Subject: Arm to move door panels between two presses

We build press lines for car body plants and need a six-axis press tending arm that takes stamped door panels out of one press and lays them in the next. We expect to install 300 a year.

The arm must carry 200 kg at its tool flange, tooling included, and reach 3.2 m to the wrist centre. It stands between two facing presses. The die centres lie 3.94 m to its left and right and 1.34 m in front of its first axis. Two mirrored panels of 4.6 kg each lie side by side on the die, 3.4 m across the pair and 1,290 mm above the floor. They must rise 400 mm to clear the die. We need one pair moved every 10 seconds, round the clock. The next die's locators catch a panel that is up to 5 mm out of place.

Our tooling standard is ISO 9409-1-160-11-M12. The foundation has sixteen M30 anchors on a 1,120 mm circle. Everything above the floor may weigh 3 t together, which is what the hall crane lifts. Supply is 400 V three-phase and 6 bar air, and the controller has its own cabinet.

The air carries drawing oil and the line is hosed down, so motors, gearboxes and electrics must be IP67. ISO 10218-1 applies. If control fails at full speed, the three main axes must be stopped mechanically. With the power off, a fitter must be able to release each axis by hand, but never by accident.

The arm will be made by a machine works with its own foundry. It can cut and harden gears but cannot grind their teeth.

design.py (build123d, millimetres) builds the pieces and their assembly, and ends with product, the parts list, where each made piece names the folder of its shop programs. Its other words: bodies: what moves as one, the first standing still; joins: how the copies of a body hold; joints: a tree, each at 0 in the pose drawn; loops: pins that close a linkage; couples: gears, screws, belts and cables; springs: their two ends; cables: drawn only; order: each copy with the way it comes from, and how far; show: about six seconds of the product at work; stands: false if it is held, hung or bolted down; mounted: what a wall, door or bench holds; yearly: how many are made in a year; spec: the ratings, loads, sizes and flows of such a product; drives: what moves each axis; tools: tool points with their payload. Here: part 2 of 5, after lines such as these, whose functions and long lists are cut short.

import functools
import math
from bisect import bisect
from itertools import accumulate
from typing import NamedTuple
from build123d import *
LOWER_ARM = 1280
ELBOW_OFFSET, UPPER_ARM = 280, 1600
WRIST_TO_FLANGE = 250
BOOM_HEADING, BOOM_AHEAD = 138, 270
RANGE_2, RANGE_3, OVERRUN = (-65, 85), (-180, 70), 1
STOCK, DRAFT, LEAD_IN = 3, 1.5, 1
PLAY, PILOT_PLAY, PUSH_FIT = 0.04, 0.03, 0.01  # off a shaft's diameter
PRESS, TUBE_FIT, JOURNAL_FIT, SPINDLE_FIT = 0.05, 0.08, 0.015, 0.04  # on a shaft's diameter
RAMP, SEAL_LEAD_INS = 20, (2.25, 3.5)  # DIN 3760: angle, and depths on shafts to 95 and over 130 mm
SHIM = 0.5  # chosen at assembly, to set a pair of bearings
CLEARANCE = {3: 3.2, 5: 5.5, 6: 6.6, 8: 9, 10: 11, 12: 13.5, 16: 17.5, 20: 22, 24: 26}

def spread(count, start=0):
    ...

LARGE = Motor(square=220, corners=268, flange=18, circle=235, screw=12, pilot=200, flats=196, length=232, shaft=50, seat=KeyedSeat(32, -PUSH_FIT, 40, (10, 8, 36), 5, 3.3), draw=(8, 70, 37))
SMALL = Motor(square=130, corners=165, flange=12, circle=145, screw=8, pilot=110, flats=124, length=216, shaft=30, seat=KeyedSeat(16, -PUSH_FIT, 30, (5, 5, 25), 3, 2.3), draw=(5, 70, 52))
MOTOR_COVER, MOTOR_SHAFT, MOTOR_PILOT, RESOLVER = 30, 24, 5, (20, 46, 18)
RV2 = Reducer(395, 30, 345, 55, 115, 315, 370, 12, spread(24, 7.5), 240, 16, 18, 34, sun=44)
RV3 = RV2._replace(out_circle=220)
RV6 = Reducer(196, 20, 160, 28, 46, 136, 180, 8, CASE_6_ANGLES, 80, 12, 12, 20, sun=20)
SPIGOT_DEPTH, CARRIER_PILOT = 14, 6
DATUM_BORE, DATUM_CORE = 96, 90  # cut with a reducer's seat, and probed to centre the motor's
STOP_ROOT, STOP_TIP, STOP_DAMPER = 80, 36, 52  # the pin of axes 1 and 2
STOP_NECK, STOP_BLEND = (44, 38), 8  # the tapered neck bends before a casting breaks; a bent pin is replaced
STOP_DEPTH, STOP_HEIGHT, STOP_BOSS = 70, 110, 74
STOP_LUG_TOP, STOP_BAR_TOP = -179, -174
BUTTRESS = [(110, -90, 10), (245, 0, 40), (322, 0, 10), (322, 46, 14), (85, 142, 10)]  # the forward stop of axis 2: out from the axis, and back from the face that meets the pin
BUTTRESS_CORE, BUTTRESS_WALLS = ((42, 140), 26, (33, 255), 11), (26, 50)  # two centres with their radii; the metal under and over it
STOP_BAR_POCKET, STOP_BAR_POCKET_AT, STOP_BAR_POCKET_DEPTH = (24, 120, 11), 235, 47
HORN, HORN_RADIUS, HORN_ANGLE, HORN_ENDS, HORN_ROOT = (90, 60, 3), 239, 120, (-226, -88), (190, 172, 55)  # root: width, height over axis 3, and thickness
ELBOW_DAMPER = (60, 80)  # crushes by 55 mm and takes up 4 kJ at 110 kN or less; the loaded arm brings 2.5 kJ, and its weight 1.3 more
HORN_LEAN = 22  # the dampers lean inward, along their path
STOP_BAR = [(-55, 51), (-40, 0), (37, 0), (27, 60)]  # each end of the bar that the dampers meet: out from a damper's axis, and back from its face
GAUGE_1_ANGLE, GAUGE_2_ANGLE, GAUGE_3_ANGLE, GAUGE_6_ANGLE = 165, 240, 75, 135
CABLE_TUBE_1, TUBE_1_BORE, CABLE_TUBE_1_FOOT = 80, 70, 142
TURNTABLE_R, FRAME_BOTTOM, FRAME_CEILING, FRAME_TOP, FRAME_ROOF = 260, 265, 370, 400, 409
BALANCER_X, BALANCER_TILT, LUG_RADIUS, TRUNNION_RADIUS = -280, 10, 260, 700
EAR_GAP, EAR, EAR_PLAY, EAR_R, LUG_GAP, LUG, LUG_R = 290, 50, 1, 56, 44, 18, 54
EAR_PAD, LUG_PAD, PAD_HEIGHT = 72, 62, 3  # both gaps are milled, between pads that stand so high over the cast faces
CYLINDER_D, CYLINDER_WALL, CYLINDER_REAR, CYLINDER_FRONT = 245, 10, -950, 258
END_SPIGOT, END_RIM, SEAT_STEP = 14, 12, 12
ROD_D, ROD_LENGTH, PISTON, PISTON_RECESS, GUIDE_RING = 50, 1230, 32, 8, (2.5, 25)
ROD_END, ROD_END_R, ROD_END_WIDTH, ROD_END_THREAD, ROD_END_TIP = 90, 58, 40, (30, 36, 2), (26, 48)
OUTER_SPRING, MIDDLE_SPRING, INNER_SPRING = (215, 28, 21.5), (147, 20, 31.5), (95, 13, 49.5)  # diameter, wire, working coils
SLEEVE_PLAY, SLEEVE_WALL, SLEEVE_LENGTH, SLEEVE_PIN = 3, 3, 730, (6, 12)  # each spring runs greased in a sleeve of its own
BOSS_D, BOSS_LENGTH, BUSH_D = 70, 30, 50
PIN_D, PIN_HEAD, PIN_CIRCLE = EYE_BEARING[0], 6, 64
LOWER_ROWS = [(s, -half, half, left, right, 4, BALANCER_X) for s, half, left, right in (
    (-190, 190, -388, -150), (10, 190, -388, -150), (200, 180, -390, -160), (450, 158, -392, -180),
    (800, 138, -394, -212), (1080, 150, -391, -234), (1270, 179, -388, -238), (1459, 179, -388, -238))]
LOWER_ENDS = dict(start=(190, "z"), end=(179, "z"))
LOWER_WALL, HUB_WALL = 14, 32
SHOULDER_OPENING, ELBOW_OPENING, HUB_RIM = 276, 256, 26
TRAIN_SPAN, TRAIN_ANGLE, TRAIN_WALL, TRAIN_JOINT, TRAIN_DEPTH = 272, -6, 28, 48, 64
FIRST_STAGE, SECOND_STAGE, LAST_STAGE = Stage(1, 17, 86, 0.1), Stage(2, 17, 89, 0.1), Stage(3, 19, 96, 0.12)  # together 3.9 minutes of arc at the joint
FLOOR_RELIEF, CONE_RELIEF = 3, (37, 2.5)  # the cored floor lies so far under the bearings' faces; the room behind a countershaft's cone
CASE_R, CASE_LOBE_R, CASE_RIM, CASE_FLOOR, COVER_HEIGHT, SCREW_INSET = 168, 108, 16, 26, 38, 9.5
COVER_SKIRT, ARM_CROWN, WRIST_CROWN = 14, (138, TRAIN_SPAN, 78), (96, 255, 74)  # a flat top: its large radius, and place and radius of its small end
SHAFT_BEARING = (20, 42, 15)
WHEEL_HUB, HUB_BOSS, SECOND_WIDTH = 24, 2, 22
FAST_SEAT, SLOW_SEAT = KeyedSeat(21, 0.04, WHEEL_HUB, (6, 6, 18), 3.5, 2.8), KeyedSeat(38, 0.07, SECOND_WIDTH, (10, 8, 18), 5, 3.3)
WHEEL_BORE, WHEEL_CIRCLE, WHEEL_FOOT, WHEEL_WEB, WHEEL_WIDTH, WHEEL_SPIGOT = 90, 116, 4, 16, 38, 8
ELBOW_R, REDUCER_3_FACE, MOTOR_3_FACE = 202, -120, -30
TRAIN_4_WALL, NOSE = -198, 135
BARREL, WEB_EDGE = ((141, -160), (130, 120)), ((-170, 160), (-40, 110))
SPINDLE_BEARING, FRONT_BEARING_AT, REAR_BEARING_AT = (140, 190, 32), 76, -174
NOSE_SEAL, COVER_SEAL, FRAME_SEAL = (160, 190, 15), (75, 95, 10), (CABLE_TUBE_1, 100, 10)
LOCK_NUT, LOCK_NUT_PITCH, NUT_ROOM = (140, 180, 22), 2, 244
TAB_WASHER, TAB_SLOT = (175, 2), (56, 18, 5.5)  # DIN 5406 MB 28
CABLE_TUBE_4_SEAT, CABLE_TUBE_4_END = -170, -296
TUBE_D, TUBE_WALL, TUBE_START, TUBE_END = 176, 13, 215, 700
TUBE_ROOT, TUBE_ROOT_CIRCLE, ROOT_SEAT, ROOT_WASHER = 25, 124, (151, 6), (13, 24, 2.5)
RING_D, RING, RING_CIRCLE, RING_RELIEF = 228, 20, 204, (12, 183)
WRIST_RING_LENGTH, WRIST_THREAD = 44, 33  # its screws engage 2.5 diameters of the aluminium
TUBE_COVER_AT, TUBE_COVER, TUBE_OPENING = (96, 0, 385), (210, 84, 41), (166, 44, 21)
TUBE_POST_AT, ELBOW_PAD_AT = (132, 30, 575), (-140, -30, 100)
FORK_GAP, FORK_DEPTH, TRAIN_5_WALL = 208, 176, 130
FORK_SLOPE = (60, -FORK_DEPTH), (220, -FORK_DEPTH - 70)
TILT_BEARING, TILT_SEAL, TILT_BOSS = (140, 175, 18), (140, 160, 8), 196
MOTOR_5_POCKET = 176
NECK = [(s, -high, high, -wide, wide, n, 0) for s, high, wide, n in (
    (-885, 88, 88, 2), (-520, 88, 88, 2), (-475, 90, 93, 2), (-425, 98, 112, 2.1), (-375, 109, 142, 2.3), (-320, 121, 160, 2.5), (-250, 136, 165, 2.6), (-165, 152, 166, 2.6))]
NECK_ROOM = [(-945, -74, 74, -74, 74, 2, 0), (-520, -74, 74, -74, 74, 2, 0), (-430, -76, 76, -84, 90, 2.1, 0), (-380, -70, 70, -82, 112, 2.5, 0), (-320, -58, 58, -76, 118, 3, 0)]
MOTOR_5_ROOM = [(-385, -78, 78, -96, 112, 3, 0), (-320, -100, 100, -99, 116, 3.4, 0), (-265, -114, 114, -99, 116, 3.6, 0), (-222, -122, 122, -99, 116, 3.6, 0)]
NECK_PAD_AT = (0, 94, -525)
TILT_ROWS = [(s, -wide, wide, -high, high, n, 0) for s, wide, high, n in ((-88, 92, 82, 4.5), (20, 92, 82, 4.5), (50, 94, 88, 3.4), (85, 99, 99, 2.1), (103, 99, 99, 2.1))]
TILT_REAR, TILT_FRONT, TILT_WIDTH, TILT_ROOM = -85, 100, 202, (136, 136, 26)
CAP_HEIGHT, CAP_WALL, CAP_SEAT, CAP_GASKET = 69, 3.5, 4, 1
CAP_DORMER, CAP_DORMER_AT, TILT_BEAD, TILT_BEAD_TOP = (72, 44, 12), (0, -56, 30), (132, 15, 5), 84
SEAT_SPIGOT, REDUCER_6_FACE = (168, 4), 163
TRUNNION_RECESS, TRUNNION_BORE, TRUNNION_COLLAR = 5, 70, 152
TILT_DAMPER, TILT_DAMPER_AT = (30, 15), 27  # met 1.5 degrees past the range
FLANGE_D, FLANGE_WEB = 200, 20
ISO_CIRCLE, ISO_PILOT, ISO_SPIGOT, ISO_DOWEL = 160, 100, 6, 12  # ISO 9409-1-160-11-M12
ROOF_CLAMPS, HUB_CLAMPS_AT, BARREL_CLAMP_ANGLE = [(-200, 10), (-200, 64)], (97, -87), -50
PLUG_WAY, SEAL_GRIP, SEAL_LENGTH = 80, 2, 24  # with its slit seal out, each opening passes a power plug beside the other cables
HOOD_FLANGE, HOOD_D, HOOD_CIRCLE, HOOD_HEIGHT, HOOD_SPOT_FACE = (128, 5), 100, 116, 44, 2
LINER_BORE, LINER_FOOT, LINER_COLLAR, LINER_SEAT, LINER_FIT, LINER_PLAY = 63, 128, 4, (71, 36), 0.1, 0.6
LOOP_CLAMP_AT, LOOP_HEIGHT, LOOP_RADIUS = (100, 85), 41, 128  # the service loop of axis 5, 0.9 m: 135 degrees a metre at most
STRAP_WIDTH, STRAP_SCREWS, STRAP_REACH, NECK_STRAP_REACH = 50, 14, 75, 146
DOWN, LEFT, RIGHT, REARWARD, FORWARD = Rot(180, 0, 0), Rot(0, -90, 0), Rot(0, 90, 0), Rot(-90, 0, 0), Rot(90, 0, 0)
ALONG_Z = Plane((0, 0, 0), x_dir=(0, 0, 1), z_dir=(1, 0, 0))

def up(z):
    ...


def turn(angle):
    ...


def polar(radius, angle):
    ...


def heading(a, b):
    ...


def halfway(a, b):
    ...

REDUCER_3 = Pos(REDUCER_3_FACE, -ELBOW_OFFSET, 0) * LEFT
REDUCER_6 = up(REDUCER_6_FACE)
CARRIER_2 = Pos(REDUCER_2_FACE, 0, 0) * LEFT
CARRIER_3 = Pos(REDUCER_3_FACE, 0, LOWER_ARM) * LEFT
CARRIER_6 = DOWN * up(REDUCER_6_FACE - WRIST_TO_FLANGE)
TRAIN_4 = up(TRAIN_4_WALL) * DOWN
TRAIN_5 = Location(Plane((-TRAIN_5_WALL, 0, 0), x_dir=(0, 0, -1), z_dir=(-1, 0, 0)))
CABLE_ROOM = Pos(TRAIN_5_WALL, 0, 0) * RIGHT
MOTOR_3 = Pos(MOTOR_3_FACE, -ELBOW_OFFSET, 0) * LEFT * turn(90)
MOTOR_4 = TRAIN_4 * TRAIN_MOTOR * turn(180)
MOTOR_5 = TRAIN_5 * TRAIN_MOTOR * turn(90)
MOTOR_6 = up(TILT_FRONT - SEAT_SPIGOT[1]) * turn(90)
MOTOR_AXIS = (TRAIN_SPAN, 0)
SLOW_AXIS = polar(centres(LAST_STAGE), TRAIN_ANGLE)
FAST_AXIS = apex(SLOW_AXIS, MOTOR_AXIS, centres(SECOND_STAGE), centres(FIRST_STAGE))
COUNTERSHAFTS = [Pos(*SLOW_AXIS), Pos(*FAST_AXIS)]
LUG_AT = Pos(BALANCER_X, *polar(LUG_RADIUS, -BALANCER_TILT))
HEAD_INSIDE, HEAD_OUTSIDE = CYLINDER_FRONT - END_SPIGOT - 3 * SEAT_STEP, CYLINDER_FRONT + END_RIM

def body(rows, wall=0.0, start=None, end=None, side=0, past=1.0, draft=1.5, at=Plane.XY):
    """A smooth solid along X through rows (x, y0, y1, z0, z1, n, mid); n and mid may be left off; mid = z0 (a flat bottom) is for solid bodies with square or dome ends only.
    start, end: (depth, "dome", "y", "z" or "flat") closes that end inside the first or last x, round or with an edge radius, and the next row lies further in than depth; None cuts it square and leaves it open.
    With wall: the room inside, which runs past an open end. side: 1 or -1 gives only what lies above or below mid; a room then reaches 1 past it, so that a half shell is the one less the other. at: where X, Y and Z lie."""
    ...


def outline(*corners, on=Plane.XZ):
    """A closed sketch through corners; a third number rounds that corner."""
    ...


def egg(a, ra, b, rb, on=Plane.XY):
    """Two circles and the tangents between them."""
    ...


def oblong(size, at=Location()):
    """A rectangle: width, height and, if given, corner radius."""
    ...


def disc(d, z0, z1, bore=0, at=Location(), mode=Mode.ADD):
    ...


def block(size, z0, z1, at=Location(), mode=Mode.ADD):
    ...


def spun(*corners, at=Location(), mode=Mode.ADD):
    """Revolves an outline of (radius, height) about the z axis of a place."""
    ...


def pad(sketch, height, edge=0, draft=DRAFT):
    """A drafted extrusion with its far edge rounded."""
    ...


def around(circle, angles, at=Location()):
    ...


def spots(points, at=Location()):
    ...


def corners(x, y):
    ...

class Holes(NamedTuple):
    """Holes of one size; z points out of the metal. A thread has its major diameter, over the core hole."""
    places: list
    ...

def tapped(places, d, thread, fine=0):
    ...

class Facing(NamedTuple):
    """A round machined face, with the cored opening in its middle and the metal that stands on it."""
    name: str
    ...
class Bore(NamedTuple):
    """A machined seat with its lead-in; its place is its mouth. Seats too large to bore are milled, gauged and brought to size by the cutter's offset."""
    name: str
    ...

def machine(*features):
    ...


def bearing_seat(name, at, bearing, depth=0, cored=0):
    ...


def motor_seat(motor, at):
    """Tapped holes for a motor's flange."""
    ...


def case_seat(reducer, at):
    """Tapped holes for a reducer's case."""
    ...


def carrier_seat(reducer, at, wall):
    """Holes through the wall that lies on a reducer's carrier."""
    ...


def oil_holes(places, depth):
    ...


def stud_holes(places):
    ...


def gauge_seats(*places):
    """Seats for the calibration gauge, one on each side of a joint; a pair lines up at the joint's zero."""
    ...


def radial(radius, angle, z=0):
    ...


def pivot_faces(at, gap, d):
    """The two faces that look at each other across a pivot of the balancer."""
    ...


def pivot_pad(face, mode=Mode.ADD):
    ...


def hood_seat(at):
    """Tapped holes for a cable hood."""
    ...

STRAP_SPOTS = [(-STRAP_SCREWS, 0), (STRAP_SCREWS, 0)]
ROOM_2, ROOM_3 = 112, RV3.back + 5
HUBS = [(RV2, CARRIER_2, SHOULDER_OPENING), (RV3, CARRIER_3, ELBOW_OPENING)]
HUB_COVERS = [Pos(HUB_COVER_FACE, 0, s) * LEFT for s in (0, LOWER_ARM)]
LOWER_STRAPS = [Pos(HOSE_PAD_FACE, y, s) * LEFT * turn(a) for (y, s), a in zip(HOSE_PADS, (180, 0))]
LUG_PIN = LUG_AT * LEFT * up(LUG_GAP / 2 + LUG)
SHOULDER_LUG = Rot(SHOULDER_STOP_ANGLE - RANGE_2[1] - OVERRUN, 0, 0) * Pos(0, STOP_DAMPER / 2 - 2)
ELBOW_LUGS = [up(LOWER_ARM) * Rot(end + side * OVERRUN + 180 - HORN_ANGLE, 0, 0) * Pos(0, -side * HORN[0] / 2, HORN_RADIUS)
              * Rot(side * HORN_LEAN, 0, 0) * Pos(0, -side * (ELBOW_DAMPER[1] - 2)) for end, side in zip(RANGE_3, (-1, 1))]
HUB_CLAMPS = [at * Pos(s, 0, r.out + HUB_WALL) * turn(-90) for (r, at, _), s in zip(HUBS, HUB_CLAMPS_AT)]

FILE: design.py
LOWER_CUTS = [
    *[Facing("hub face", at * up(r.out - CARRIER_PILOT) * DOWN, r.out_d + 56, r.out_d - 2 * STOCK) for r, at, _ in HUBS],
    *[Bore("carrier seat", at * up(r.out - CARRIER_PILOT) * DOWN, r.out_d, CARRIER_PILOT, r.out_circle - 70) for r, at, _ in HUBS],
    *[Facing("cover seat", at, opening + 2 * HUB_RIM + 12, opening) for at, (_, _, opening) in zip(HUB_COVERS, HUBS)],
    *[Facing("seat of the carrier screws", at * up(r.out + HUB_WALL), opening - 8, r.out_circle - 70) for r, at, opening in HUBS],
    *[Facing("strap seat", at, 70) for at in LOWER_STRAPS],
]
LUG_CUTS = [Bore("pin seat", LUG_PIN, PIN_D, LUG_GAP + 2 * LUG + 1)]
LUG_FACES = pivot_faces(LUG_AT, LUG_GAP, LUG_PAD)
LOWER_HOLES = {
    "clamping": oil_holes([Pos(x, y, s) * side for y in (60, -60) for s, left, right in ((450, -392, -180), (900, -393, -221)) for x, side in ((left, LEFT), (right, RIGHT))], 24),  # plugged for good
    "gauges": gauge_seats(*[at * radial(r.out_d / 2 + 18, angle, r.out + 4) for (r, at, _), angle in zip(HUBS, (GAUGE_2_ANGLE, GAUGE_3_ANGLE))]),
    "harness": stud_holes(HUB_CLAMPS),
    "carrier 2": carrier_seat(RV2, CARRIER_2, HUB_WALL),
    "carrier 3": carrier_seat(RV3, CARRIER_3, HUB_WALL),
    "covers": tapped([p for at, (_, _, opening) in zip(HUB_COVERS, HUBS) for p in around(opening + HUB_RIM, spread(6, 30), at)], 6, 12),
    "straps": tapped([p for at in LOWER_STRAPS for p in spots(STRAP_SPOTS, at)], 8, 17),
    "pin screws": tapped(around(PIN_CIRCLE, (0, 180), LUG_PIN), 6, 13),
}


@functools.cache
def lower_arm_skin():
    with BuildPart() as skin:
        add(body(LOWER_ROWS, at=ALONG_Z, **LOWER_ENDS))
        for (reducer, at, opening), cover in zip(HUBS, HUB_COVERS):
            r, depth = reducer.out_d / 2 + 17, max(-66, BALANCER_X - at.position.X + reducer.out - CARRIER_PILOT)
            spun((0, STOCK), (r, STOCK), (r + 3, depth), (0, depth), at=at * up(reducer.out - CARRIER_PILOT) * DOWN)
            r = opening / 2 + HUB_RIM
            spun((0, STOCK), (r, STOCK), (r + 3, -50), (0, -50), at=cover)
        for at in LOWER_STRAPS:
            spun((0, STOCK), (28, STOCK), (34, -30), (0, -30), at=at)
        # the balancer's lug and the stop lugs
        lug = egg(polar(130, -BALANCER_TILT), 76, polar(LUG_RADIUS, -BALANCER_TILT), LUG_R, Plane.YZ.offset(BALANCER_X))
        add([pad(lug, STOP_LUG_TOP - BALANCER_X, 5), pad(lug, LUG_GAP / 2 + LUG, 5).mirror(Plane.YZ.offset(BALANCER_X))])
        pocket = egg(polar(LUG_RADIUS - 34, -BALANCER_TILT), 35, polar(LUG_RADIUS, -BALANCER_TILT), 31, Plane.YZ.offset(STOP_LUG_TOP))
        add(pad(pocket, STOP_LUG_TOP - BALANCER_X - LUG_GAP / 2 - LUG, 3, 3).mirror(Plane.YZ.offset(STOP_LUG_TOP)), mode=Mode.SUBTRACT)
        buttress = [(SHOULDER_LUG * Pos(0, back, out), r) for out, back, r in BUTTRESS]
        stop_bar = [(at * Pos(0, side * back, out), 7) for at, side in zip(ELBOW_LUGS, (1, -1)) for out, back in STOP_BAR[::side]]
        for stop, top in ((buttress, STOP_LUG_TOP), (stop_bar, STOP_BAR_TOP)):
            add(pad(outline(*[(at.position.Y, at.position.Z, r) for at, r in stop[::-1]], on=Plane.YZ.offset(BALANCER_X)), top - BALANCER_X, 3))
        middle = up(LOWER_ARM) * Rot(sum(RANGE_3) / 2 - HORN_ANGLE, 0, 0) * Pos(STOP_BAR_TOP, 0, STOP_BAR_POCKET_AT) * LEFT
        add(pad(oblong(STOP_BAR_POCKET, middle), STOP_BAR_POCKET_DEPTH, 4, 3), mode=Mode.SUBTRACT)
    return skin.part


@functools.cache
def lower_arm_rooms():
    """The hollow with its openings, and the slot in the lug"""
    with BuildPart() as room:
        add(body(LOWER_ROWS, LOWER_WALL, at=ALONG_Z, **LOWER_ENDS))
        for (reducer, at, opening), cover in zip(HUBS, HUB_COVERS):
            wall = reducer.out + HUB_WALL + STOCK
            spun((0, wall), (reducer.out_d / 2 + 30, wall), (reducer.out_d / 2 + 90, wall - 40), (0, wall - 40), at=at, mode=Mode.SUBTRACT)
            spun((0, -32), (opening / 2 + 36, -32), (opening / 2 + 80, 0), (0, 0), at=cover, mode=Mode.SUBTRACT)
            disc(opening, -60, 60, at=cover)
            disc(reducer.out_circle - 70, reducer.out - 60, wall + 20, at=at)
            disc(reducer.out_d - 2 * STOCK, reducer.out - 60, reducer.out - STOCK, at=at)
        extrude(SHOULDER_LUG * egg(*BUTTRESS_CORE, Plane.YZ.offset(BALANCER_X + BUTTRESS_WALLS[0])), STOP_LUG_TOP - BALANCER_X - sum(BUTTRESS_WALLS), dir=(1, 0, 0))
    with BuildPart() as slot:
        block((LUG_GAP + 2 * PAD_HEIGHT, 190), -ROD_END_R - 5, 90, LUG_AT * Rot(-90 - BALANCER_TILT, 0, 0))
        for face in LUG_FACES:
            pivot_pad(face, Mode.SUBTRACT)
    return [room.part, slot.part]


def make_lower_arm():
    with BuildPart() as arm:
        add(lower_arm_skin())
        add(lower_arm_rooms(), mode=Mode.SUBTRACT)
        machine(*LOWER_CUTS, *LUG_FACES, *LUG_CUTS, *LOWER_HOLES.values())
    return arm.part


# ---- Gear cases of axes 4 and 5, and their covers
def case_outline(grow=0, at=Location()):
    return egg((0, 0), CASE_R + grow, MOTOR_AXIS, CASE_LOBE_R + grow, Plane(at))


def rim_point(share, angle):
    """A point on a case's rim; share runs from the wheel's axis to the motor's."""
    x, y = polar(CASE_R + share * (CASE_LOBE_R - CASE_R) - SCREW_INSET, angle)
    return x + share * TRAIN_SPAN, y


FLANK = math.degrees(math.acos((CASE_R - CASE_LOBE_R) / TRAIN_SPAN))
COVER_SCREWS = [rim_point(share, side * angle) for share, angle in ((0, 160), (0, 120), (0, FLANK), (0.5, FLANK), (1, FLANK), (1, 26)) for side in (1, -1)]
COVER_DOWELS = [rim_point(0.25, FLANK), rim_point(0.75, -FLANK)]
COVER_SEAT, COVER_COUNTERBORE, COVER_BOSS = 15, 11, TRAIN_DEPTH - TRAIN_JOINT


def cup_seats(mouths, depth):
    """Seats of the countershafts' bearings; they are bored in one set-up with the cover's dowels."""
    d, floor = CONE_RELIEF[0], depth + CONE_RELIEF[1]
    return [cut for at in mouths for cut in (Facing("relief of the cone", at * up(-floor), d, stock=floor), bearing_seat("countershaft", at, SHAFT_BEARING, depth, d))]


def case_cuts(at):
    floor = at * up(-FLOOR_RELIEF)
    mouths = [floor * place for place in COUNTERSHAFTS]
    return [*[Facing("spot face", mouth, SHAFT_BEARING[1] + 28) for mouth in mouths], *cup_seats(mouths, SHAFT_BEARING[2] - FLOOR_RELIEF),
            Bore("way of the pinion", floor * Pos(*MOTOR_AXIS), SMALL.shaft + 6, TRAIN_WALL - FLOOR_RELIEF - MOTOR_PILOT)]


def case_room(at):
    with BuildPart() as room:
        extrude(case_outline(-CASE_RIM, at * up(-FLOOR_RELIEF)), TRAIN_JOINT + 60)
        fillet(room.faces().sort_by(Axis(at.position, Plane(at).z_dir))[0].edges(), 5)
    return room.part


COVER_CUTS = cup_seats([place * up(COVER_BOSS) * DOWN for place in COUNTERSHAFTS], SHAFT_BEARING[2] + SHIM)
COVER_SEAL_CUTS = [Bore("seal seat", up(COVER_BOSS) * DOWN, *COVER_SEAL[1:]), Bore("cable tube hole", up(COVER_BOSS + COVER_SEAL[2]) * DOWN, COVER_SEAL[0] + 5, 12.5)]
COVER_HOOD = Facing("hood face", up(COVER_HEIGHT - HOOD_SPOT_FACE), HOOD_FLANGE[0] + 2, COVER_SEAL[0] + 5, HOOD_SPOT_FACE)
COVER_HOLES = {
    "screws": Holes(spots(COVER_SCREWS, up(COVER_SEAT)), CLEARANCE[6], COVER_SEAT + 1),
    "dowels": Holes([p * DOWN for p in spots(COVER_DOWELS)], 6, 10, reamed=True),
}


def dome(crown, inset, height):
    """A drafted skirt on a case's outline, and an elliptic shoulder from there to the crown."""
    rim = CASE_R - inset - 0.5, TRAIN_SPAN, CASE_LOBE_R - inset - 0.5
    arc = [polar(1, angle) for angle in range(3, 84, 10)]
    sections = []
    for point in arc:
        inward, upward = ((v - first) / (last - first) for v, first, last in zip(point, arc[0], arc[-1]))
        large, span, small = (a + (b - a) * inward for a, b in zip(rim, crown))
        sections.append(egg((0, 0), large, (span, 0), small, Plane.XY.offset(COVER_SKIRT + (height - COVER_SKIRT) * upward)))
    with BuildPart() as shape:
        loft([case_outline(-inset, up(-STOCK)), sections[0]])
        loft(sections)
    return shape.part


def cover_skin(crown):
    return dome(crown, 0, COVER_HEIGHT)


def cover_room(crown, bosses):
    """The hollow of a domed cover, round its bosses (place, diameter)."""
    with BuildPart() as pocket:
        add(dome(crown, CASE_RIM, COVER_HEIGHT - 7))
        for axis, d in bosses:
            spun((0, COVER_BOSS - STOCK), (d / 2, COVER_BOSS - STOCK), (d / 2 + 2, COVER_HEIGHT), (0, COVER_HEIGHT), at=Pos(*axis), mode=Mode.SUBTRACT)
        for place in spots(COVER_SCREWS):
            spun((0, -STOCK), (9.5, -STOCK), (11, COVER_HEIGHT), (0, COVER_HEIGHT), at=place, mode=Mode.SUBTRACT)
    return pocket.part


SHAFT_BOSSES = ((SLOW_AXIS, 64), (FAST_AXIS, 64))
SEAL_BOSSES = (*SHAFT_BOSSES, ((0, 0), HOOD_FLANGE[0] + 6))


def boss_faces(bosses):
    return [Facing("boss", Pos(*axis, COVER_BOSS) * DOWN, d + 6) for axis, d in bosses]


def domed_cover(crown, bosses, *features):
    with BuildPart() as cover:
        add(cover_skin(crown))
        add(cover_room(crown, bosses), mode=Mode.SUBTRACT)
        split(bisect_by=Plane.XY)
        for place in COVER_HOLES["screws"].places:
            disc(COVER_COUNTERBORE, 0, COVER_HEIGHT, at=place, mode=Mode.SUBTRACT)
        machine(*boss_faces(bosses), COVER_HOLES["screws"], *features)
    return cover.part


def make_arm_gear_cover():
    return domed_cover(ARM_CROWN, SEAL_BOSSES, *COVER_CUTS, *COVER_SEAL_CUTS, COVER_HOOD, hood_seat(COVER_HOOD.at), COVER_HOLES["dowels"])


def make_wrist_gear_cover():
    return domed_cover(WRIST_CROWN, SHAFT_BOSSES, *COVER_CUTS, COVER_HOLES["dowels"])


def make_wrist_cable_cover():
    return domed_cover(WRIST_CROWN, ())


# ---- Arm housing
ELBOW_PAD = Pos(*ELBOW_PAD_AT) * LEFT
HORN_AT = Pos(0, -ELBOW_OFFSET, 0) * Rot(90 - HORN_ANGLE, 0, 0) * up(HORN_RADIUS)
HORN_CLAMP = HORN_AT * Pos(-110, 0, HORN[1] / 2) * turn(-90)
ELBOW_DAMPERS = [HORN_AT * Pos(HORN_ENDS[0] + ELBOW_DAMPER[0] / 2, side * HORN[0] / 2) * Rot(-side * (90 + HORN_LEAN), 0, 0) for side in (1, -1)]
NUT_FLOOR = up(REAR_BEARING_AT - TAB_WASHER[1]) * DOWN
BARREL_CLAMP = turn(BARREL_CLAMP_ANGLE - 90) * Pos(0, *halfway(*BARREL)) * Rot(heading(*BARREL[::-1]), 0, 0)
HOUSING_CUTS = [
    Facing("nose", up(NOSE), 252, 176),
    bearing_seat("front", up(NOSE), SPINDLE_BEARING, NOSE - FRONT_BEARING_AT, 176),
    Facing("motor 4 face", MOTOR_4 * DOWN, 180),
    Bore("motor 4 pilot", MOTOR_4 * DOWN, SMALL.pilot, MOTOR_PILOT + 1),
    Facing("room of the lock nut", NUT_FLOOR, NUT_ROOM - 8, 176),
    bearing_seat("rear", NUT_FLOOR, SPINDLE_BEARING, SPINDLE_BEARING[2] + TAB_WASHER[1], 176),
    *case_cuts(TRAIN_4),
    Facing("reducer 3 face", REDUCER_3, 2 * ELBOW_R + 6, RV3.spigot - 2 * STOCK),
    Bore("reducer 3 seat", REDUCER_3, RV3.spigot, SPIGOT_DEPTH, RV3.spigot - 2 * STOCK),
    Bore("datum", REDUCER_3 * up(-ROOM_3), DATUM_BORE, 34, DATUM_CORE),
    Facing("motor 3 face", MOTOR_3 * DOWN, 274, DATUM_CORE),
    Bore("motor 3 pilot", MOTOR_3 * DOWN, LARGE.pilot, MOTOR_PILOT + 1, DATUM_CORE),
    Facing("bracket seat", ELBOW_PAD, 70),
]
HOUSING_HOLES = {
    "oil 4": oil_holes(spots([(168, 78), (168, -78)], up(TRAIN_4_WALL + CASE_FLOOR)), CASE_FLOOR + 2),
    "oil 3": oil_holes([Pos(-84, -ELBOW_OFFSET, 0) * side * up(ELBOW_R) for side in (Rot(), DOWN)], 40),
    "oil level": oil_holes([up(-40) * side * up(138) for side in (LEFT, RIGHT)], 36),
    "reducer 3": case_seat(RV3, REDUCER_3),
    "motor 3": motor_seat(LARGE, MOTOR_3),
    "motor 4": motor_seat(SMALL, MOTOR_4),
    "cover": tapped(spots(COVER_SCREWS, TRAIN_4 * up(TRAIN_JOINT)), 6, 13),
    "dowels": Holes(spots(COVER_DOWELS, TRAIN_4 * up(TRAIN_JOINT)), 6, 12, reamed=True),
    "bracket": tapped(spots(STRAP_SPOTS, ELBOW_PAD), 8, 17),
    "studs": stud_holes([HORN_CLAMP, BARREL_CLAMP, *ELBOW_DAMPERS]),
    "gauges": gauge_seats(REDUCER_3 * radial(ELBOW_R, GAUGE_3_ANGLE + 90, -15), radial(BARREL[1][0] + 1, 90, BARREL[1][1] - 10)),
}


@functools.cache
def arm_housing_skin():
    rim, rear = TRAIN_4_WALL - TRAIN_JOINT - STOCK, REDUCER_3_FACE - MOTOR_3_FACE - STOCK
    with BuildPart() as skin:
        add(pad(case_outline(1, up(rim)), TRAIN_JOINT + STOCK + CASE_FLOOR, 16))
        spun((0, -180), (154, -180), (*BARREL[0], 20), BARREL[1], (122, NOSE + STOCK), (0, NOSE + STOCK))
        spun((0, STOCK), (85, STOCK), (87, -10), (0, -10), at=MOTOR_4 * DOWN)
        add(pad(oblong((104, 70, 12), Pos(0, 115, -180)), 200, 8))  # pad for equipment
        spun((0, STOCK), (ELBOW_R, STOCK), (ELBOW_R, -70, 14), (136, rear + 7), (134, rear), (0, rear), at=REDUCER_3)
        web = extrude(outline((-40, -185), (-ELBOW_OFFSET, -185), *WEB_EDGE, on=Plane.YZ.offset(-112)), 56, dir=(1, 0, 0), mode=Mode.PRIVATE)
        add(web.solid().fillet(8, web.edges().filter_by(Axis.X, reverse=True)))
        spun((0, STOCK), (27, STOCK), (31, -30), (0, -30), at=ELBOW_PAD)
        horn = [(y + math.copysign(1, y) * z * math.tan(math.radians(HORN_LEAN)), z, HORN[2]) for y, z in corners(HORN[0] / 2, HORN[1] / 2)]  # carries the dampers of axis 3
        extrude(outline(*horn, on=Plane(HORN_AT * Pos(HORN_ENDS[0], 0, 0) * Plane.YZ.location)), HORN_ENDS[1] - HORN_ENDS[0], dir=(1, 0, 0))
        flank = [(HORN_ROOT[0] / 2, HORN_ROOT[1] - HORN_RADIUS), (HORN[0] / 2 + 2, HORN[1] / 2 - 8)]
        root = outline(*flank, *[(-y, z) for y, z in flank[::-1]], on=Plane(HORN_AT * Pos(REDUCER_3_FACE + STOCK, 0, 0) * Plane.YZ.location))
        extrude(root, HORN_ROOT[2], dir=(1, 0, 0))
    return skin.part


@functools.cache
def arm_housing_rooms():
    """Oil rooms of axes 4 and 3"""
    seat, shoulder, r3 = SPINDLE_BEARING[1] / 2 - STOCK, 88, RV3.spigot / 2 - STOCK
    front, rear, nut = FRONT_BEARING_AT + STOCK, REAR_BEARING_AT + SPINDLE_BEARING[2] - STOCK, NUT_FLOOR.position.Z - STOCK
    with BuildPart() as axis_4:
        spun((0, -210), (NUT_ROOM / 2, -210), (NUT_ROOM / 2, nut, 3), (seat, nut), (seat, rear), (shoulder, rear), (shoulder, rear + 16), (116, rear + 36, 12), (108, front - 36, 12),
             (shoulder, front - 16), (shoulder, front), (seat, front), (seat, 220), (0, 220))
        add(case_room(TRAIN_4))
    with BuildPart() as axis_3:
        spun((0, 20), (r3, 20), (r3, -ROOM_3, 4), (DATUM_CORE / 2, -ROOM_3), (DATUM_CORE / 2, -100), (0, -100), at=REDUCER_3)
    return [axis_4.part, axis_3.part]


def make_arm_housing():
    with BuildPart() as housing:
        add(arm_housing_skin())
        add(arm_housing_rooms(), mode=Mode.SUBTRACT)
        extrude(case_outline(10, TRAIN_4 * up(TRAIN_JOINT)), 2 * STOCK, mode=Mode.SUBTRACT)
        machine(*HOUSING_CUTS, *HOUSING_HOLES.values())
    return housing.part


# ---- Arm tube
TUBE_HATCH = Pos(*TUBE_COVER_AT) * RIGHT
TUBE_COVER_SCREWS = [*corners(45, 32), (94, 0), (-94, 0)]
TUBE_STRAP = Pos(*TUBE_POST_AT) * RIGHT * turn(180)
RING_DOWELS = (90, 270)
TUBE_HOLES = {
    "root": Holes(around(TUBE_ROOT_CIRCLE, spread(12, 15), up(TUBE_START) * DOWN), CLEARANCE[12], TUBE_ROOT + 1),
    "root dowels": Holes(around(TUBE_ROOT_CIRCLE, RING_DOWELS, up(TUBE_START) * DOWN), 10, 14, reamed=True),
    "ring": Holes(around(RING_CIRCLE, spread(12, 15), up(TUBE_END)), CLEARANCE[12], RING + 0.5),
    "dowels": Holes(around(RING_CIRCLE, RING_DOWELS, up(TUBE_END)), 10, 12, reamed=True),
    "cover": tapped(spots(TUBE_COVER_SCREWS, TUBE_HATCH), 6, 13),
    "strap": tapped(spots(STRAP_SPOTS, TUBE_STRAP), 8, 17),
}

@functools.cache
def arm_tube_skin():
    r, ring, back = TUBE_D / 2, RING_D / 2 + STOCK, TUBE_END - RING
    with BuildPart() as skin:
        spun((0, TUBE_START - STOCK), (r, TUBE_START - STOCK), (r, back - 22), (r + 5, back - 7), (ring, back - 2), (ring, TUBE_END + STOCK), (0, TUBE_END + STOCK))
        add(pad(oblong((TUBE_COVER[0] + 6, TUBE_COVER[1] + 6, TUBE_COVER[2] + 3), TUBE_HATCH * up(-30)), 30, draft=4))
        add(pad(oblong((62, 32, 15), TUBE_STRAP * up(-64)), 64, draft=3))
    return skin.part


@functools.cache
def arm_tube_room():
    r, hole, root = TUBE_D / 2 - TUBE_WALL, WHEEL_BORE / 2 - STOCK, TUBE_START + TUBE_ROOT + STOCK
    with BuildPart() as room:
        spun((0, TUBE_START - 10), (hole, TUBE_START - 10), (hole, root), (r, root, 3), (r, TUBE_END + 10), (0, TUBE_END + 10))
        block(TUBE_OPENING, -40, 40, TUBE_HATCH)
    return room.part


def make_arm_tube():
    with BuildPart() as tube:
        add(arm_tube_skin())
        add(arm_tube_room(), mode=Mode.SUBTRACT)
        disc(260, TUBE_END - RING - RING_RELIEF[0], TUBE_END - RING, RING_RELIEF[1], mode=Mode.SUBTRACT)
        disc(260, TUBE_END - RING, TUBE_END, RING_D, mode=Mode.SUBTRACT)
        disc(ROOT_SEAT[0], 0, ROOT_SEAT[1], at=up(TUBE_START + TUBE_ROOT), mode=Mode.SUBTRACT)
        machine(Facing("ring", up(TUBE_END), 260), Facing("root", up(TUBE_START) * DOWN, 200), Bore("pilot", up(TUBE_START) * DOWN, WHEEL_BORE, TUBE_ROOT + 1), *TUBE_HOLES.values())
    return tube.part


# ---- Wrist housing
WRIST_RING = up(TUBE_END - UPPER_ARM) * DOWN
NECK_STRAP = Pos(*NECK_PAD_AT) * REARWARD
CHEEKS = (TRAIN_5, CABLE_ROOM)
CABLE_FLOOR = CABLE_ROOM * up(-FLOOR_RELIEF)
LOOP_CLAMP = CABLE_FLOOR * Pos(*LOOP_CLAMP_AT) * turn(90)
SHIELD_SCREWS = [(150, 88), (150, -88)]
CUTTER_ENTRY = 58
TILT_DAMPERS = [turn(a) * Pos(0, *FORK_SLOPE[0]) * Rot(heading(*FORK_SLOPE), 0, 0) * Pos(0, TILT_DAMPER_AT) for a in (0, 180)]
WRIST_CUTS = [
    *[Facing("bearing boss", at, TILT_BOSS + 6, TILT_SEAL[1] - 2 * STOCK) for at in CHEEKS],
    *[bearing_seat("tilt", at, TILT_BEARING, cored=TILT_SEAL[1] - 2 * STOCK) for at in CHEEKS],
    *[Bore("tilt seal seat", at * up(-TILT_BEARING[2]), TILT_SEAL[1], TILT_SEAL[2] + 1, TILT_SEAL[1] - 2 * STOCK) for at in CHEEKS],
    *case_cuts(TRAIN_5),
    Facing("motor 5 face", MOTOR_5 * DOWN, MOTOR_5_POCKET - 8, CUTTER_ENTRY),
    Facing("motor 5 pilot", MOTOR_5 * DOWN * up(-MOTOR_PILOT - 1), SMALL.pilot, CUTTER_ENTRY, MOTOR_PILOT + 1),
]
RING_FACE = Facing("ring", WRIST_RING, RING_D + 12, 2 * NECK_ROOM[0][2])
WRIST_HOLES = {
    "case clamping": oil_holes(spots(SHIELD_SCREWS, TRAIN_5 * up(-FLOOR_RELIEF)), 32 - FLOOR_RELIEF),  # plugged for good
    "oil": oil_holes([TRAIN_5 * up(TRAIN_JOINT / 2) * turn(a) * RIGHT * up(CASE_R + 2) for a in (-90, 180)], 26),
    "dampers": stud_holes(TILT_DAMPERS),
    "shield": Holes(spots(SHIELD_SCREWS, CABLE_FLOOR), 8, 28 - FLOOR_RELIEF, 18),
    "harness": stud_holes([LOOP_CLAMP]),
    "neck clamping": oil_holes([up(-780) * side * up(TUBE_D / 2 + 1) for side in (LEFT, RIGHT)], 20),  # plugged for good
    "gauge": gauge_seats(TRAIN_5 * radial(CASE_R + 3, -90, -CASE_FLOOR / 2)),
    "ring": tapped(around(RING_CIRCLE, spread(12, 15), WRIST_RING), 12, WRIST_THREAD),
    "ring dowels": Holes(around(RING_CIRCLE, RING_DOWELS, WRIST_RING), 10, 14, reamed=True),
    "motor 5": motor_seat(SMALL, MOTOR_5),
    "covers": tapped([p for at in CHEEKS for p in spots(COVER_SCREWS, at * up(TRAIN_JOINT))], 6, 13),
    "dowels": Holes(spots(COVER_DOWELS, TRAIN_5 * up(TRAIN_JOINT)), 6, 12, reamed=True),
    "strap": tapped(spots(STRAP_SPOTS, NECK_STRAP), 8, 26),
}


@functools.cache
def wrist_housing_skin():
    with BuildPart() as skin:
        for at in CHEEKS:
            loft([case_outline(grow, at * up(z)) for grow, z in ((6, -TRAIN_5_WALL), (3.6, -30), (0, TRAIN_JOINT + STOCK))])
        add(body(NECK, draft=0.8, at=ALONG_Z))
        spun((0, STOCK), (RING_D / 2, STOCK), (RING_D / 2, -WRIST_RING_LENGTH, 5), (92, -WRIST_RING_LENGTH - 9, 8), (84, -WRIST_RING_LENGTH - 29), (0, -WRIST_RING_LENGTH - 29), at=WRIST_RING)
        for side in (LEFT, RIGHT):
            add(pad(oblong((STRAP_WIDTH + 6, 22, 4), Pos(*NECK_PAD_AT) * Pos(0, STOCK - 11, 0) * side), 28, 3))
    return skin.part


@functools.cache
def wrist_housing_rooms():
    """The fork's gap; then gear case, cable room, motor pocket and neck"""
    (near, floor), (far, low) = FORK_SLOPE
    with BuildPart() as gap:
        extrude(outline((-near, floor, 40), (near, floor, 40), (far, low), (far, far), (-far, far), (-far, low), on=Plane.YZ), FORK_GAP / 2, both=True)
        fillet(gap.edges().filter_by(Axis.X, reverse=True).filter_by_position(Axis.Z, -300, -150), 36)
    with BuildPart() as room:
        for at in CHEEKS:
            add(case_room(at))
            spun((0, STOCK), (TILT_BOSS / 2, STOCK), (TILT_BOSS / 2 + 2, -FLOOR_RELIEF), (0, -FLOOR_RELIEF), at=at, mode=Mode.SUBTRACT)
        disc(TILT_SEAL[1] - 2 * STOCK, -2 * TRAIN_5_WALL - 10, 10, at=TRAIN_5)
        disc(MOTOR_5_POCKET - 1, STOCK, 2 * TRAIN_5_WALL - TRAIN_WALL + 10, at=MOTOR_5 * DOWN)
        disc(CUTTER_ENTRY, -MOTOR_PILOT - 1.5, STOCK, at=MOTOR_5 * DOWN)
        add([body(rows, draft=0, at=ALONG_Z) for rows in (NECK_ROOM, MOTOR_5_ROOM)])
    return [gap.part, room.part]


def make_wrist_housing():
    with BuildPart() as wrist:
        add(wrist_housing_skin())
        for room in wrist_housing_rooms():
            add(room, mode=Mode.SUBTRACT)
        for at in CHEEKS:
            extrude(case_outline(10, at * up(TRAIN_JOINT)), 2 * STOCK, mode=Mode.SUBTRACT)
        machine(RING_FACE, Facing("strap seat", NECK_STRAP, 100), *WRIST_CUTS, *WRIST_HOLES.values())
    return wrist.part


# ---- Tilt housing
TILT_SIDES = [at * up(TILT_WIDTH / 2 - TRAIN_5_WALL) for at in CHEEKS]
CAP_SCREWS, CAP_OUTLINE = corners(81, 32), (2 * TILT_ROWS[0][2], 2 * TILT_ROWS[0][4], 48)
WHEEL_ANGLES = tuple(a for a in spread(14) if a % 180)  # clear of the cables' way
TILT_CUTS = [
    Facing("front", up(TILT_FRONT), 220, TILT_ROOM[0]),
    Bore("pilot of the motor seat", up(TILT_FRONT), SEAT_SPIGOT[0], SEAT_SPIGOT[1] + 0.5, TILT_ROOM[0]),
    Facing("rear", up(TILT_REAR) * DOWN, 220, TILT_ROOM[0]),
    *[cut for at in TILT_SIDES for cut in (Facing("side", at, 158, TRUNNION_BORE), Bore("trunnion recess", at, TILT_BEARING[0] + 2, TRUNNION_RECESS, TRUNNION_BORE),
                                           Bore("trunnion seat", at * up(-TRUNNION_RECESS), WHEEL_BORE, WHEEL_SPIGOT + 1, TRUNNION_BORE))],
]
TILT_HOLES = {
    "clamping": oil_holes([Pos(0, y, z) * side * up(89) for y, z in ((54, -70), (-54, 70)) for side in (LEFT, RIGHT)], 32)._replace(thread=16),  # plugged for good
    "gauge": gauge_seats(Pos(-50, TILT_BEAD_TOP, 0) * REARWARD)._replace(depth=8),
    "trunnions": tapped([p for at in TILT_SIDES for p in around(WHEEL_CIRCLE, WHEEL_ANGLES, at * up(-TRUNNION_RECESS))], 12, 20),
    "reducer 6": tapped(around(RV6.case_circle, RV6.case_angles, up(TILT_FRONT)), 8, 20),
    "cap": tapped(spots(CAP_SCREWS, up(TILT_REAR) * DOWN), 5, 11),
}


@functools.cache
def tilt_housing_skin():
    with BuildPart() as skin:
        add(body(TILT_ROWS, at=Plane((0, 0, 0), x_dir=(0, 0, 1), z_dir=(0, 1, 0))))
        for at in TILT_SIDES:
            spun((0, STOCK), (76, STOCK), (78, -36), (0, -36), at=at)
        add(pad(oblong(TILT_BEAD, Pos(0, TILT_BEAD_TOP - 14, 0) * REARWARD), 14, 1.5, 3))
        for s in (-38, 38):  # shallow panels, over and under the bead
            add(pad(oblong((54, 54, 8), Pos(0, 99, s) * FORWARD), 21, draft=5), mode=Mode.SUBTRACT)
    return skin.part


@functools.cache
def tilt_housing_room():
    """The room of motor 6 and the way of its cables"""
    with BuildPart() as room:
        block(TILT_ROOM, TILT_REAR - 10, TILT_FRONT + 10)
        disc(TRUNNION_BORE, -18, 10, at=TILT_SIDES[0])
        disc(TRUNNION_BORE, -50, 10, at=TILT_SIDES[1])
        block((52, 26, 6), TILT_REAR - 10, 0, Pos(60, 0, 0))
    return room.part


def make_tilt_housing():
    with BuildPart() as housing:
        add(tilt_housing_skin())
        add(tilt_housing_room(), mode=Mode.SUBTRACT)
        machine(*TILT_CUTS, *TILT_HOLES.values())
    return housing.part


def cap_shape(inset):
    """The dome, with the dormer on its front shoulder."""
    with BuildPart() as shape:
        for (wide, high, r), spot, top, edge in ((CAP_OUTLINE, (0, 0, 0), CAP_HEIGHT, 28), (CAP_DORMER, CAP_DORMER_AT, CAP_HEIGHT - 2, 8)):
            add(pad(oblong((wide - 2 * inset, high - 2 * inset, r - inset), Pos(*spot)), top - spot[2] - inset, edge - inset, 3))
    return shape.part


def tilt_cap_room():
    with BuildPart() as room:
        add(cap_shape(CAP_WALL))
        for x, y in CAP_SCREWS:
            add(pad(oblong((35, 19, 9), Pos(x * 1.1, y)), CAP_HEIGHT, draft=-1), mode=Mode.SUBTRACT)
    return room.part


def cap_opening():
    """Corners of the cap gasket's opening: round motor 6, with a bay for its cables."""
    half = [(87, 15, 4), (72, 15, 4), (72, 72, 34), (-72, 72, 34)]
    return half + [(x, -y, r) for x, y, r in half[::-1]]


def make_cap_gasket():
    with BuildPart() as gasket:
        add(plate(CAP_OUTLINE, CAP_GASKET, (CLEARANCE[5], CAP_SCREWS)))
        extrude(outline(*cap_opening(), on=Plane.XY), CAP_GASKET, mode=Mode.SUBTRACT)
    return gasket.part


def make_tilt_cap():
    with BuildPart() as cap:
        add(cap_shape(0))
        add(tilt_cap_room(), mode=Mode.SUBTRACT)
        for x, y in CAP_SCREWS:
            add(pad(oblong((28, 12, 5.5), Pos(x * 1.1, y, CAP_SEAT)), CAP_HEIGHT, draft=-1), mode=Mode.SUBTRACT)
        machine(Holes(spots(CAP_SCREWS, up(CAP_SEAT)), CLEARANCE[5], CAP_SEAT))
    return cap.part


# ---- Turned pieces
class Turned(NamedTuple):
    """Steps (diameter, end) along z from start, outside and inside; all outer corners are chamfered. ramps: depths of long lead-ins outside, by (step, its neighbour)."""
    start: float
    outside: list
    inside: list = ()
    edge: float = 0.5
    ramps: dict = {}

    def corner(self, steps, way, k, j):
        """Depth and length of a step's chamfer toward its neighbour."""
        if way > 0 and (k, j) in self.ramps:
            return self.ramps[k, j], self.ramps[k, j] / math.tan(math.radians(RAMP))
        size = min(self.edge, way * (steps[k][0] - steps[j][0]) / 2) if 0 <= j < len(steps) else self.edge
        return size, size

    def side(self, steps, way):
        points, z = [], self.start
        for k, (d, end) in enumerate(steps):
            (before, rise), (after, fall) = (self.corner(steps, way, k, j) for j in (k - 1, k + 1))
            points += [(d / 2 - way * before, z), (d / 2, z + rise)] if before > 0 else [(d / 2, z)]
            points += [(d / 2, end - fall), (d / 2 - way * after, end)] if after > 0 else [(d / 2, end)]
            z = end
        return [p for p, q in zip(points, [None, *points]) if q is None or math.dist(p, q) > 1e-6]

    def profile(self):
        inner = self.side(self.inside, -1) or [(0, self.start), (0, self.outside[-1][1])]
        return outline(*self.side(self.outside, 1), *inner[::-1])


def turned_piece(shape, *holes):
    with BuildPart() as piece:
        revolve(shape.profile())
        machine(*holes)
    return piece.part


SPINDLE_END = TRAIN_4_WALL - WHEEL_FOOT
THREAD_RELIEF = (REAR_BEARING_AT - 2, REAR_BEARING_AT + 2, LOCK_NUT[0] - 3)
SPIGOT_D, WHEEL_PILOT, SPINDLE_WAIST = WHEEL_BORE - PILOT_PLAY, WHEEL_BORE - PUSH_FIT, SPINDLE_BEARING[0] - 2
# The rear cone slides, so that the nut can set the pair; the front cone passes over its seat and is shrunk on to its own.
SPINDLE = Turned(SPINDLE_END - WHEEL_SPIGOT, [
    (WHEEL_PILOT, SPINDLE_END), (LOCK_NUT[0], REAR_BEARING_AT), (SPINDLE_BEARING[0] - PUSH_FIT, REAR_BEARING_AT + SPINDLE_BEARING[2] + 5), (SPINDLE_WAIST, FRONT_BEARING_AT - 4),
    (SPINDLE_BEARING[0] + SPINDLE_FIT, FRONT_BEARING_AT + SPINDLE_BEARING[2]), (NOSE_SEAL[0], NOSE + 3), (TUBE_D, TUBE_START), (SPIGOT_D, TUBE_START + WHEEL_SPIGOT),
], [(COVER_SEAL[0], CABLE_TUBE_4_SEAT), (70, TUBE_START + WHEEL_SPIGOT)], 1, {(2, 3): 1 - PUSH_FIT / 2, (4, 3): 1 + SPINDLE_FIT / 2, (5, 4): SEAL_LEAD_INS[1]})
SPINDLE_HOLES = [tapped(around(WHEEL_CIRCLE, WHEEL_ANGLES, up(SPINDLE_END) * DOWN), 12, 24), tapped([p * DOWN for p in TUBE_HOLES["root"].places], 12, 26),
                 Holes([p * DOWN for p in TUBE_HOLES["root dowels"].places], 10, 12, reamed=True), gauge_seats(radial(TUBE_D / 2, 90, NOSE + 20))]
TAB_SEAT = radial(LOCK_NUT[0] / 2 - TAB_SLOT[2], 0, SPINDLE_END + 8)
BASE_CABLE_TUBE = Turned(CABLE_TUBE_1_FOOT, [(CABLE_TUBE_1 + TUBE_FIT, FRAME_ROOF)], [(TUBE_1_BORE, FRAME_ROOF - LINER_SEAT[1] - 1), (LINER_SEAT[0], FRAME_ROOF)], 1, {(0, 1): SEAL_LEAD_INS[0]})
ARM_CABLE_TUBE = Turned(CABLE_TUBE_4_END, [(COVER_SEAL[0] + TUBE_FIT, CABLE_TUBE_4_SEAT)], [(66, CABLE_TUBE_4_SEAT)], 1, {(0, -1): SEAL_LEAD_INS[0]})
# The liner is pressed into the tube of axis 1 up to its collar, and keeps the cables off the steel and the cored hole under it
CABLE_LINER = Turned(LINER_FOOT, [(TUBE_1_BORE - LINER_PLAY, FRAME_ROOF - LINER_SEAT[1]), (LINER_SEAT[0] + LINER_FIT, FRAME_ROOF), (CABLE_TUBE_1, FRAME_ROOF + LINER_COLLAR)],
                     [(LINER_BORE, FRAME_ROOF + LINER_COLLAR)], 1.2)
# A hood stands on sealant over the turning end of each cable tube; its bushing seals and grips every line, and the bundle twists inside the tube
CABLE_HOOD = Turned(0, [HOOD_FLANGE, (HOOD_D, HOOD_HEIGHT)], [(CABLE_TUBE_1 + 8, 16), (PLUG_WAY - 8, HOOD_HEIGHT - SEAL_LENGTH), (PLUG_WAY, HOOD_HEIGHT)], 1)
HOOD_HOLES = Holes([at * up(HOOD_FLANGE[1]) for at in hood_seat(Location()).places], CLEARANCE[5], HOOD_FLANGE[1] + 1)
TRUNNION_FOOT = TILT_WIDTH / 2 - TRUNNION_RECESS - TRAIN_5_WALL
TRUNNION = Turned(TRUNNION_FOOT - WHEEL_SPIGOT, [(SPIGOT_D, TRUNNION_FOOT), (TILT_BEARING[0] - PUSH_FIT, SHIM), (TRUNNION_COLLAR, WHEEL_FOOT), (WHEEL_PILOT, WHEEL_FOOT + WHEEL_SPIGOT)],
                  [(TRUNNION_BORE, WHEEL_FOOT + WHEEL_SPIGOT)], ramps={(1, 0): SEAL_LEAD_INS[1]})
TRUNNION_HOLES = [Holes(around(WHEEL_CIRCLE, WHEEL_ANGLES, up(WHEEL_FOOT)), CLEARANCE[12], WHEEL_FOOT - TRUNNION_FOOT + 1)]
SEAT_FACE = TILT_FRONT - SEAT_SPIGOT[1]
MOTOR_SEAT = Turned(SEAT_FACE, [(SEAT_SPIGOT[0] - PILOT_PLAY, TILT_FRONT), (RV6.flange_d, REDUCER_6_FACE)],
                    [(SMALL.pilot, SEAT_FACE + MOTOR_PILOT + 1), (40, REDUCER_6_FACE - RV6.back - 7), (RV6.spigot, REDUCER_6_FACE)])
MOTOR_SEAT_HOLES = [Holes(around(RV6.case_circle, RV6.case_angles, REDUCER_6), CLEARANCE[8], REDUCER_6_FACE - TILT_FRONT + 0.5), motor_seat(SMALL, MOTOR_6),
                    oil_holes([REDUCER_6 * up(-24) * turn(a) * RIGHT * up(RV6.flange_d / 2) for a in (45, 225)], 22), gauge_seats(REDUCER_6 * radial(RV6.flange_d / 2, GAUGE_6_ANGLE, -12))]
CARRIER_6_FACE = WRIST_TO_FLANGE - REDUCER_6_FACE - RV6.out
TOOL_FLANGE = Turned(0, [(FLANGE_D, CARRIER_6_FACE + CARRIER_PILOT)], [(ISO_PILOT, CARRIER_6_FACE - FLANGE_WEB), (40, CARRIER_6_FACE), (RV6.out_d, CARRIER_6_FACE + CARRIER_PILOT)], 1)
ISO_ANGLES = spread(12)[1:]
FLANGE_HOLES = [carrier_seat(RV6, CARRIER_6, FLANGE_WEB), tapped(around(ISO_CIRCLE, ISO_ANGLES, DOWN), 12, 24), Holes(around(ISO_CIRCLE, [0], DOWN), ISO_DOWEL, 14, reamed=True),
                gauge_seats(radial(FLANGE_D / 2, -GAUGE_6_ANGLE - BOOM_AHEAD, CARRIER_6_FACE - 6))]
CYLINDER_BORE = CYLINDER_D - 2 * CYLINDER_WALL
GUIDE_BORE = ROD_D + 5
GUIDE_BUSH = (ROD_D + 0.08, GUIDE_BORE + PRESS, 60)
NEST = [d + SLEEVE_PLAY for d, _, _ in (INNER_SPRING, MIDDLE_SPRING, OUTER_SPRING)]
# Inner and middle sleeve are pinned to the head's steps, where the next spring covers the pins; the outer one floats in the tube. The piston's steps centre the springs.
BALANCER_HEAD = Turned(HEAD_INSIDE, [*((d - 1.5, HEAD_INSIDE + k * SEAT_STEP) for k, d in enumerate(NEST, 1)), (CYLINDER_BORE - 2 * PLAY, CYLINDER_FRONT),
                                     (CYLINDER_D, HEAD_OUTSIDE), (80, HEAD_OUTSIDE + 12)], [(GUIDE_BORE, HEAD_OUTSIDE + 12)], 1)
SLEEVE_PINS = Holes([radial(d / 2, angle, HEAD_INSIDE + (k + 0.5) * SEAT_STEP) for k, d in enumerate(NEST[:2]) for angle in spread(3)],
                    SLEEVE_PIN[0], SLEEVE_PIN[1] - SLEEVE_WALL + 0.5, reamed=True)
LID_SHAPE = Turned(-END_SPIGOT, [(CYLINDER_BORE - 2 * PLAY, 0), (CYLINDER_D, END_RIM)], edge=1)
GREASE_PORT = oil_holes([up(END_RIM)], END_RIM + END_SPIGOT + 1)
PISTON_TOP = PISTON_RECESS + 3 * SEAT_STEP
PISTON_SHAPE = Turned(PISTON_RECESS - PISTON, [(140, -4), (CYLINDER_BORE - 1, PISTON_TOP)],
                      [(CLEARANCE[20], 0), (ROD_D + PLAY, PISTON_RECESS), *((d - 1, PISTON_RECESS + k * SEAT_STEP) for k, d in enumerate(NEST, 1))], 1)
RING_GROOVE = (2, 2.2 + GUIDE_RING[1], CYLINDER_BORE - 2 * GUIDE_RING[0])
PISTON_VENTS = Holes(around(ROD_D + 12, spread(8), up(PISTON_RECESS)), 6, PISTON + 1)
BOSS = Turned(-BOSS_LENGTH, [(BOSS_D - 0.1, 0)], [(BUSH_D, 0)])
PIVOT_PIN = Turned(-LUG_GAP - 2 * LUG, [(PIN_D - PILOT_PLAY, 0), (PIN_CIRCLE + 16, PIN_HEAD)], edge=1)
PIN_HOLES = [Holes(around(PIN_CIRCLE, (0, 180), up(PIN_HEAD)), CLEARANCE[6], PIN_HEAD + 1)]
STOP = Turned(-STOP_DEPTH, [(STOP_ROOT - 2 * PLAY, 0), (STOP_TIP, STOP_HEIGHT)], edge=1)


def tab_slot():
    with BuildSketch(Plane(TAB_SEAT)) as sketch:
        SlotOverall(*TAB_SLOT[:2])
    return sketch.sketch


def make_spindle():
    with BuildPart() as spindle:
        revolve(SPINDLE.profile())
        disc(LOCK_NUT[1], *THREAD_RELIEF, mode=Mode.SUBTRACT)
        extrude(tab_slot(), 2 * TAB_SLOT[2], mode=Mode.SUBTRACT)
        machine(*SPINDLE_HOLES)
    return spindle.part


def make_base_cable_tube():
    return turned_piece(BASE_CABLE_TUBE)


def make_arm_cable_tube():
    return turned_piece(ARM_CABLE_TUBE)


def make_cable_liner():
    return turned_piece(CABLE_LINER)


def make_cable_hood():
    return turned_piece(CABLE_HOOD, HOOD_HOLES)


def make_trunnion():
    return turned_piece(TRUNNION, *TRUNNION_HOLES)


def make_motor_seat():
    return turned_piece(MOTOR_SEAT, *MOTOR_SEAT_HOLES)


def make_tool_flange():
    return turned_piece(TOOL_FLANGE, *FLANGE_HOLES)


def make_balancer_head():
    return turned_piece(BALANCER_HEAD, SLEEVE_PINS)


def make_balancer_lid():
    return turned_piece(LID_SHAPE, GREASE_PORT)


def make_piston():
    with BuildPart() as piston:
        revolve(PISTON_SHAPE.profile())
        disc(CYLINDER_D, *RING_GROOVE, mode=Mode.SUBTRACT)
        machine(PISTON_VENTS)
    return piston.part


def make_trunnion_boss():
    return turned_piece(BOSS)


def make_pivot_pin():
    return turned_piece(PIVOT_PIN, *PIN_HOLES)


def stop_profile():
    """Half the stop pin's section: root and tip, and between them the neck with its blend."""
    foot, top = (d / 2 for d in STOP_NECK)
    with BuildSketch() as profile:
        add(Plane.XZ.to_local_coords(STOP.profile()))
        Polygon((0, 0), (foot, 0), (top, STOP_HEIGHT / 2), (0, STOP_HEIGHT / 2), align=None)
        fillet(profile.vertices().sort_by_distance((foot, 0, 0))[0], STOP_BLEND)
    return profile.sketch


def make_stop_pin():
    with BuildPart() as pin:
        revolve(Plane.XZ * stop_profile())
    return pin.part


# ---- Spur gears of axes 4 and 5
def tip(module, teeth):
    return module * (teeth + 2)


def cut_teeth(module, teeth, z0, z1, thinned):
    """Involute gaps, 20 degrees, with a tooth on +x."""
    pitch, pressure = module * teeth / 2, math.radians(20)
    base, root, top = pitch * math.cos(pressure), pitch - 1.25 * module, pitch + 1.2 * module
    low = max(base, root)

    def half_gap(r):
        roll = math.acos(min(base / r, 1))
        return math.degrees((math.pi * module / 2 + thinned) / (2 * pitch) - (math.tan(pressure) - pressure) + math.tan(roll) - roll)

    with BuildSketch() as gap:
        with BuildLine():
            for side in (1, -1):
                Spline([polar(r, side * half_gap(r)) for r in (low + (top - low) * k / 4 for k in range(5))])
                if low > root:
                    Line(polar(root, side * half_gap(low)), polar(low, side * half_gap(low)))
            Line(polar(root, half_gap(low)), polar(root, -half_gap(low)))
            Polyline(polar(top, half_gap(top)), (top + module, 0), polar(top, -half_gap(top)))
        make_face()
    extrude([up(z0) * turn(a) * gap.face() for a in spread(teeth, 180 / teeth)], z1 - z0, dir=(0, 0, 1), mode=Mode.SUBTRACT)


JOURNAL, JOURNAL_LENGTH = SHAFT_BEARING[0] + JOURNAL_FIT, SHAFT_BEARING[2]
WHEEL_TOP = HUB_BOSS + WHEEL_WIDTH
SECOND_WHEEL_AT = WHEEL_TOP + 1
# module, teeth, from and to, and what comes off the teeth
SLOW_TEETH, FAST_TEETH, MOTOR_TEETH = ((stage.module, stage.pinion, *ends, stage.play / 2) for stage, ends in (
    (LAST_STAGE, (1, SECOND_WHEEL_AT)), (SECOND_STAGE, (WHEEL_HUB, TRAIN_DEPTH)), (FIRST_STAGE, (TRAIN_WALL + HUB_BOSS, SMALL.draw[2]))))
FIRST_TEETH, SECOND_TEETH, LAST_TEETH = ((stage.module, stage.wheel, *ends, stage.play / 2) for stage, ends in (
    (FIRST_STAGE, (HUB_BOSS, WHEEL_HUB - HUB_BOSS)), (SECOND_STAGE, (0, SECOND_WIDTH)), (LAST_STAGE, (HUB_BOSS, WHEEL_TOP))))
SLOW_SHAFT = Turned(1 - JOURNAL_LENGTH, [(JOURNAL, 0), (28, SLOW_TEETH[2]), (tip(*SLOW_TEETH[:2]), SECOND_WHEEL_AT), (SLOW_SEAT.d + SLOW_SEAT.fit, SECOND_WHEEL_AT + SECOND_WIDTH),
                                         (28, TRAIN_DEPTH), (JOURNAL, TRAIN_DEPTH + JOURNAL_LENGTH - 1)], edge=0.2)
FAST_SHAFT = Turned(1 - JOURNAL_LENGTH, [(JOURNAL, 0.2), (FAST_SEAT.d + FAST_SEAT.fit, WHEEL_HUB), (tip(*FAST_TEETH[:2]), TRAIN_DEPTH), (JOURNAL, TRAIN_DEPTH + JOURNAL_LENGTH - 1)], edge=0.2)
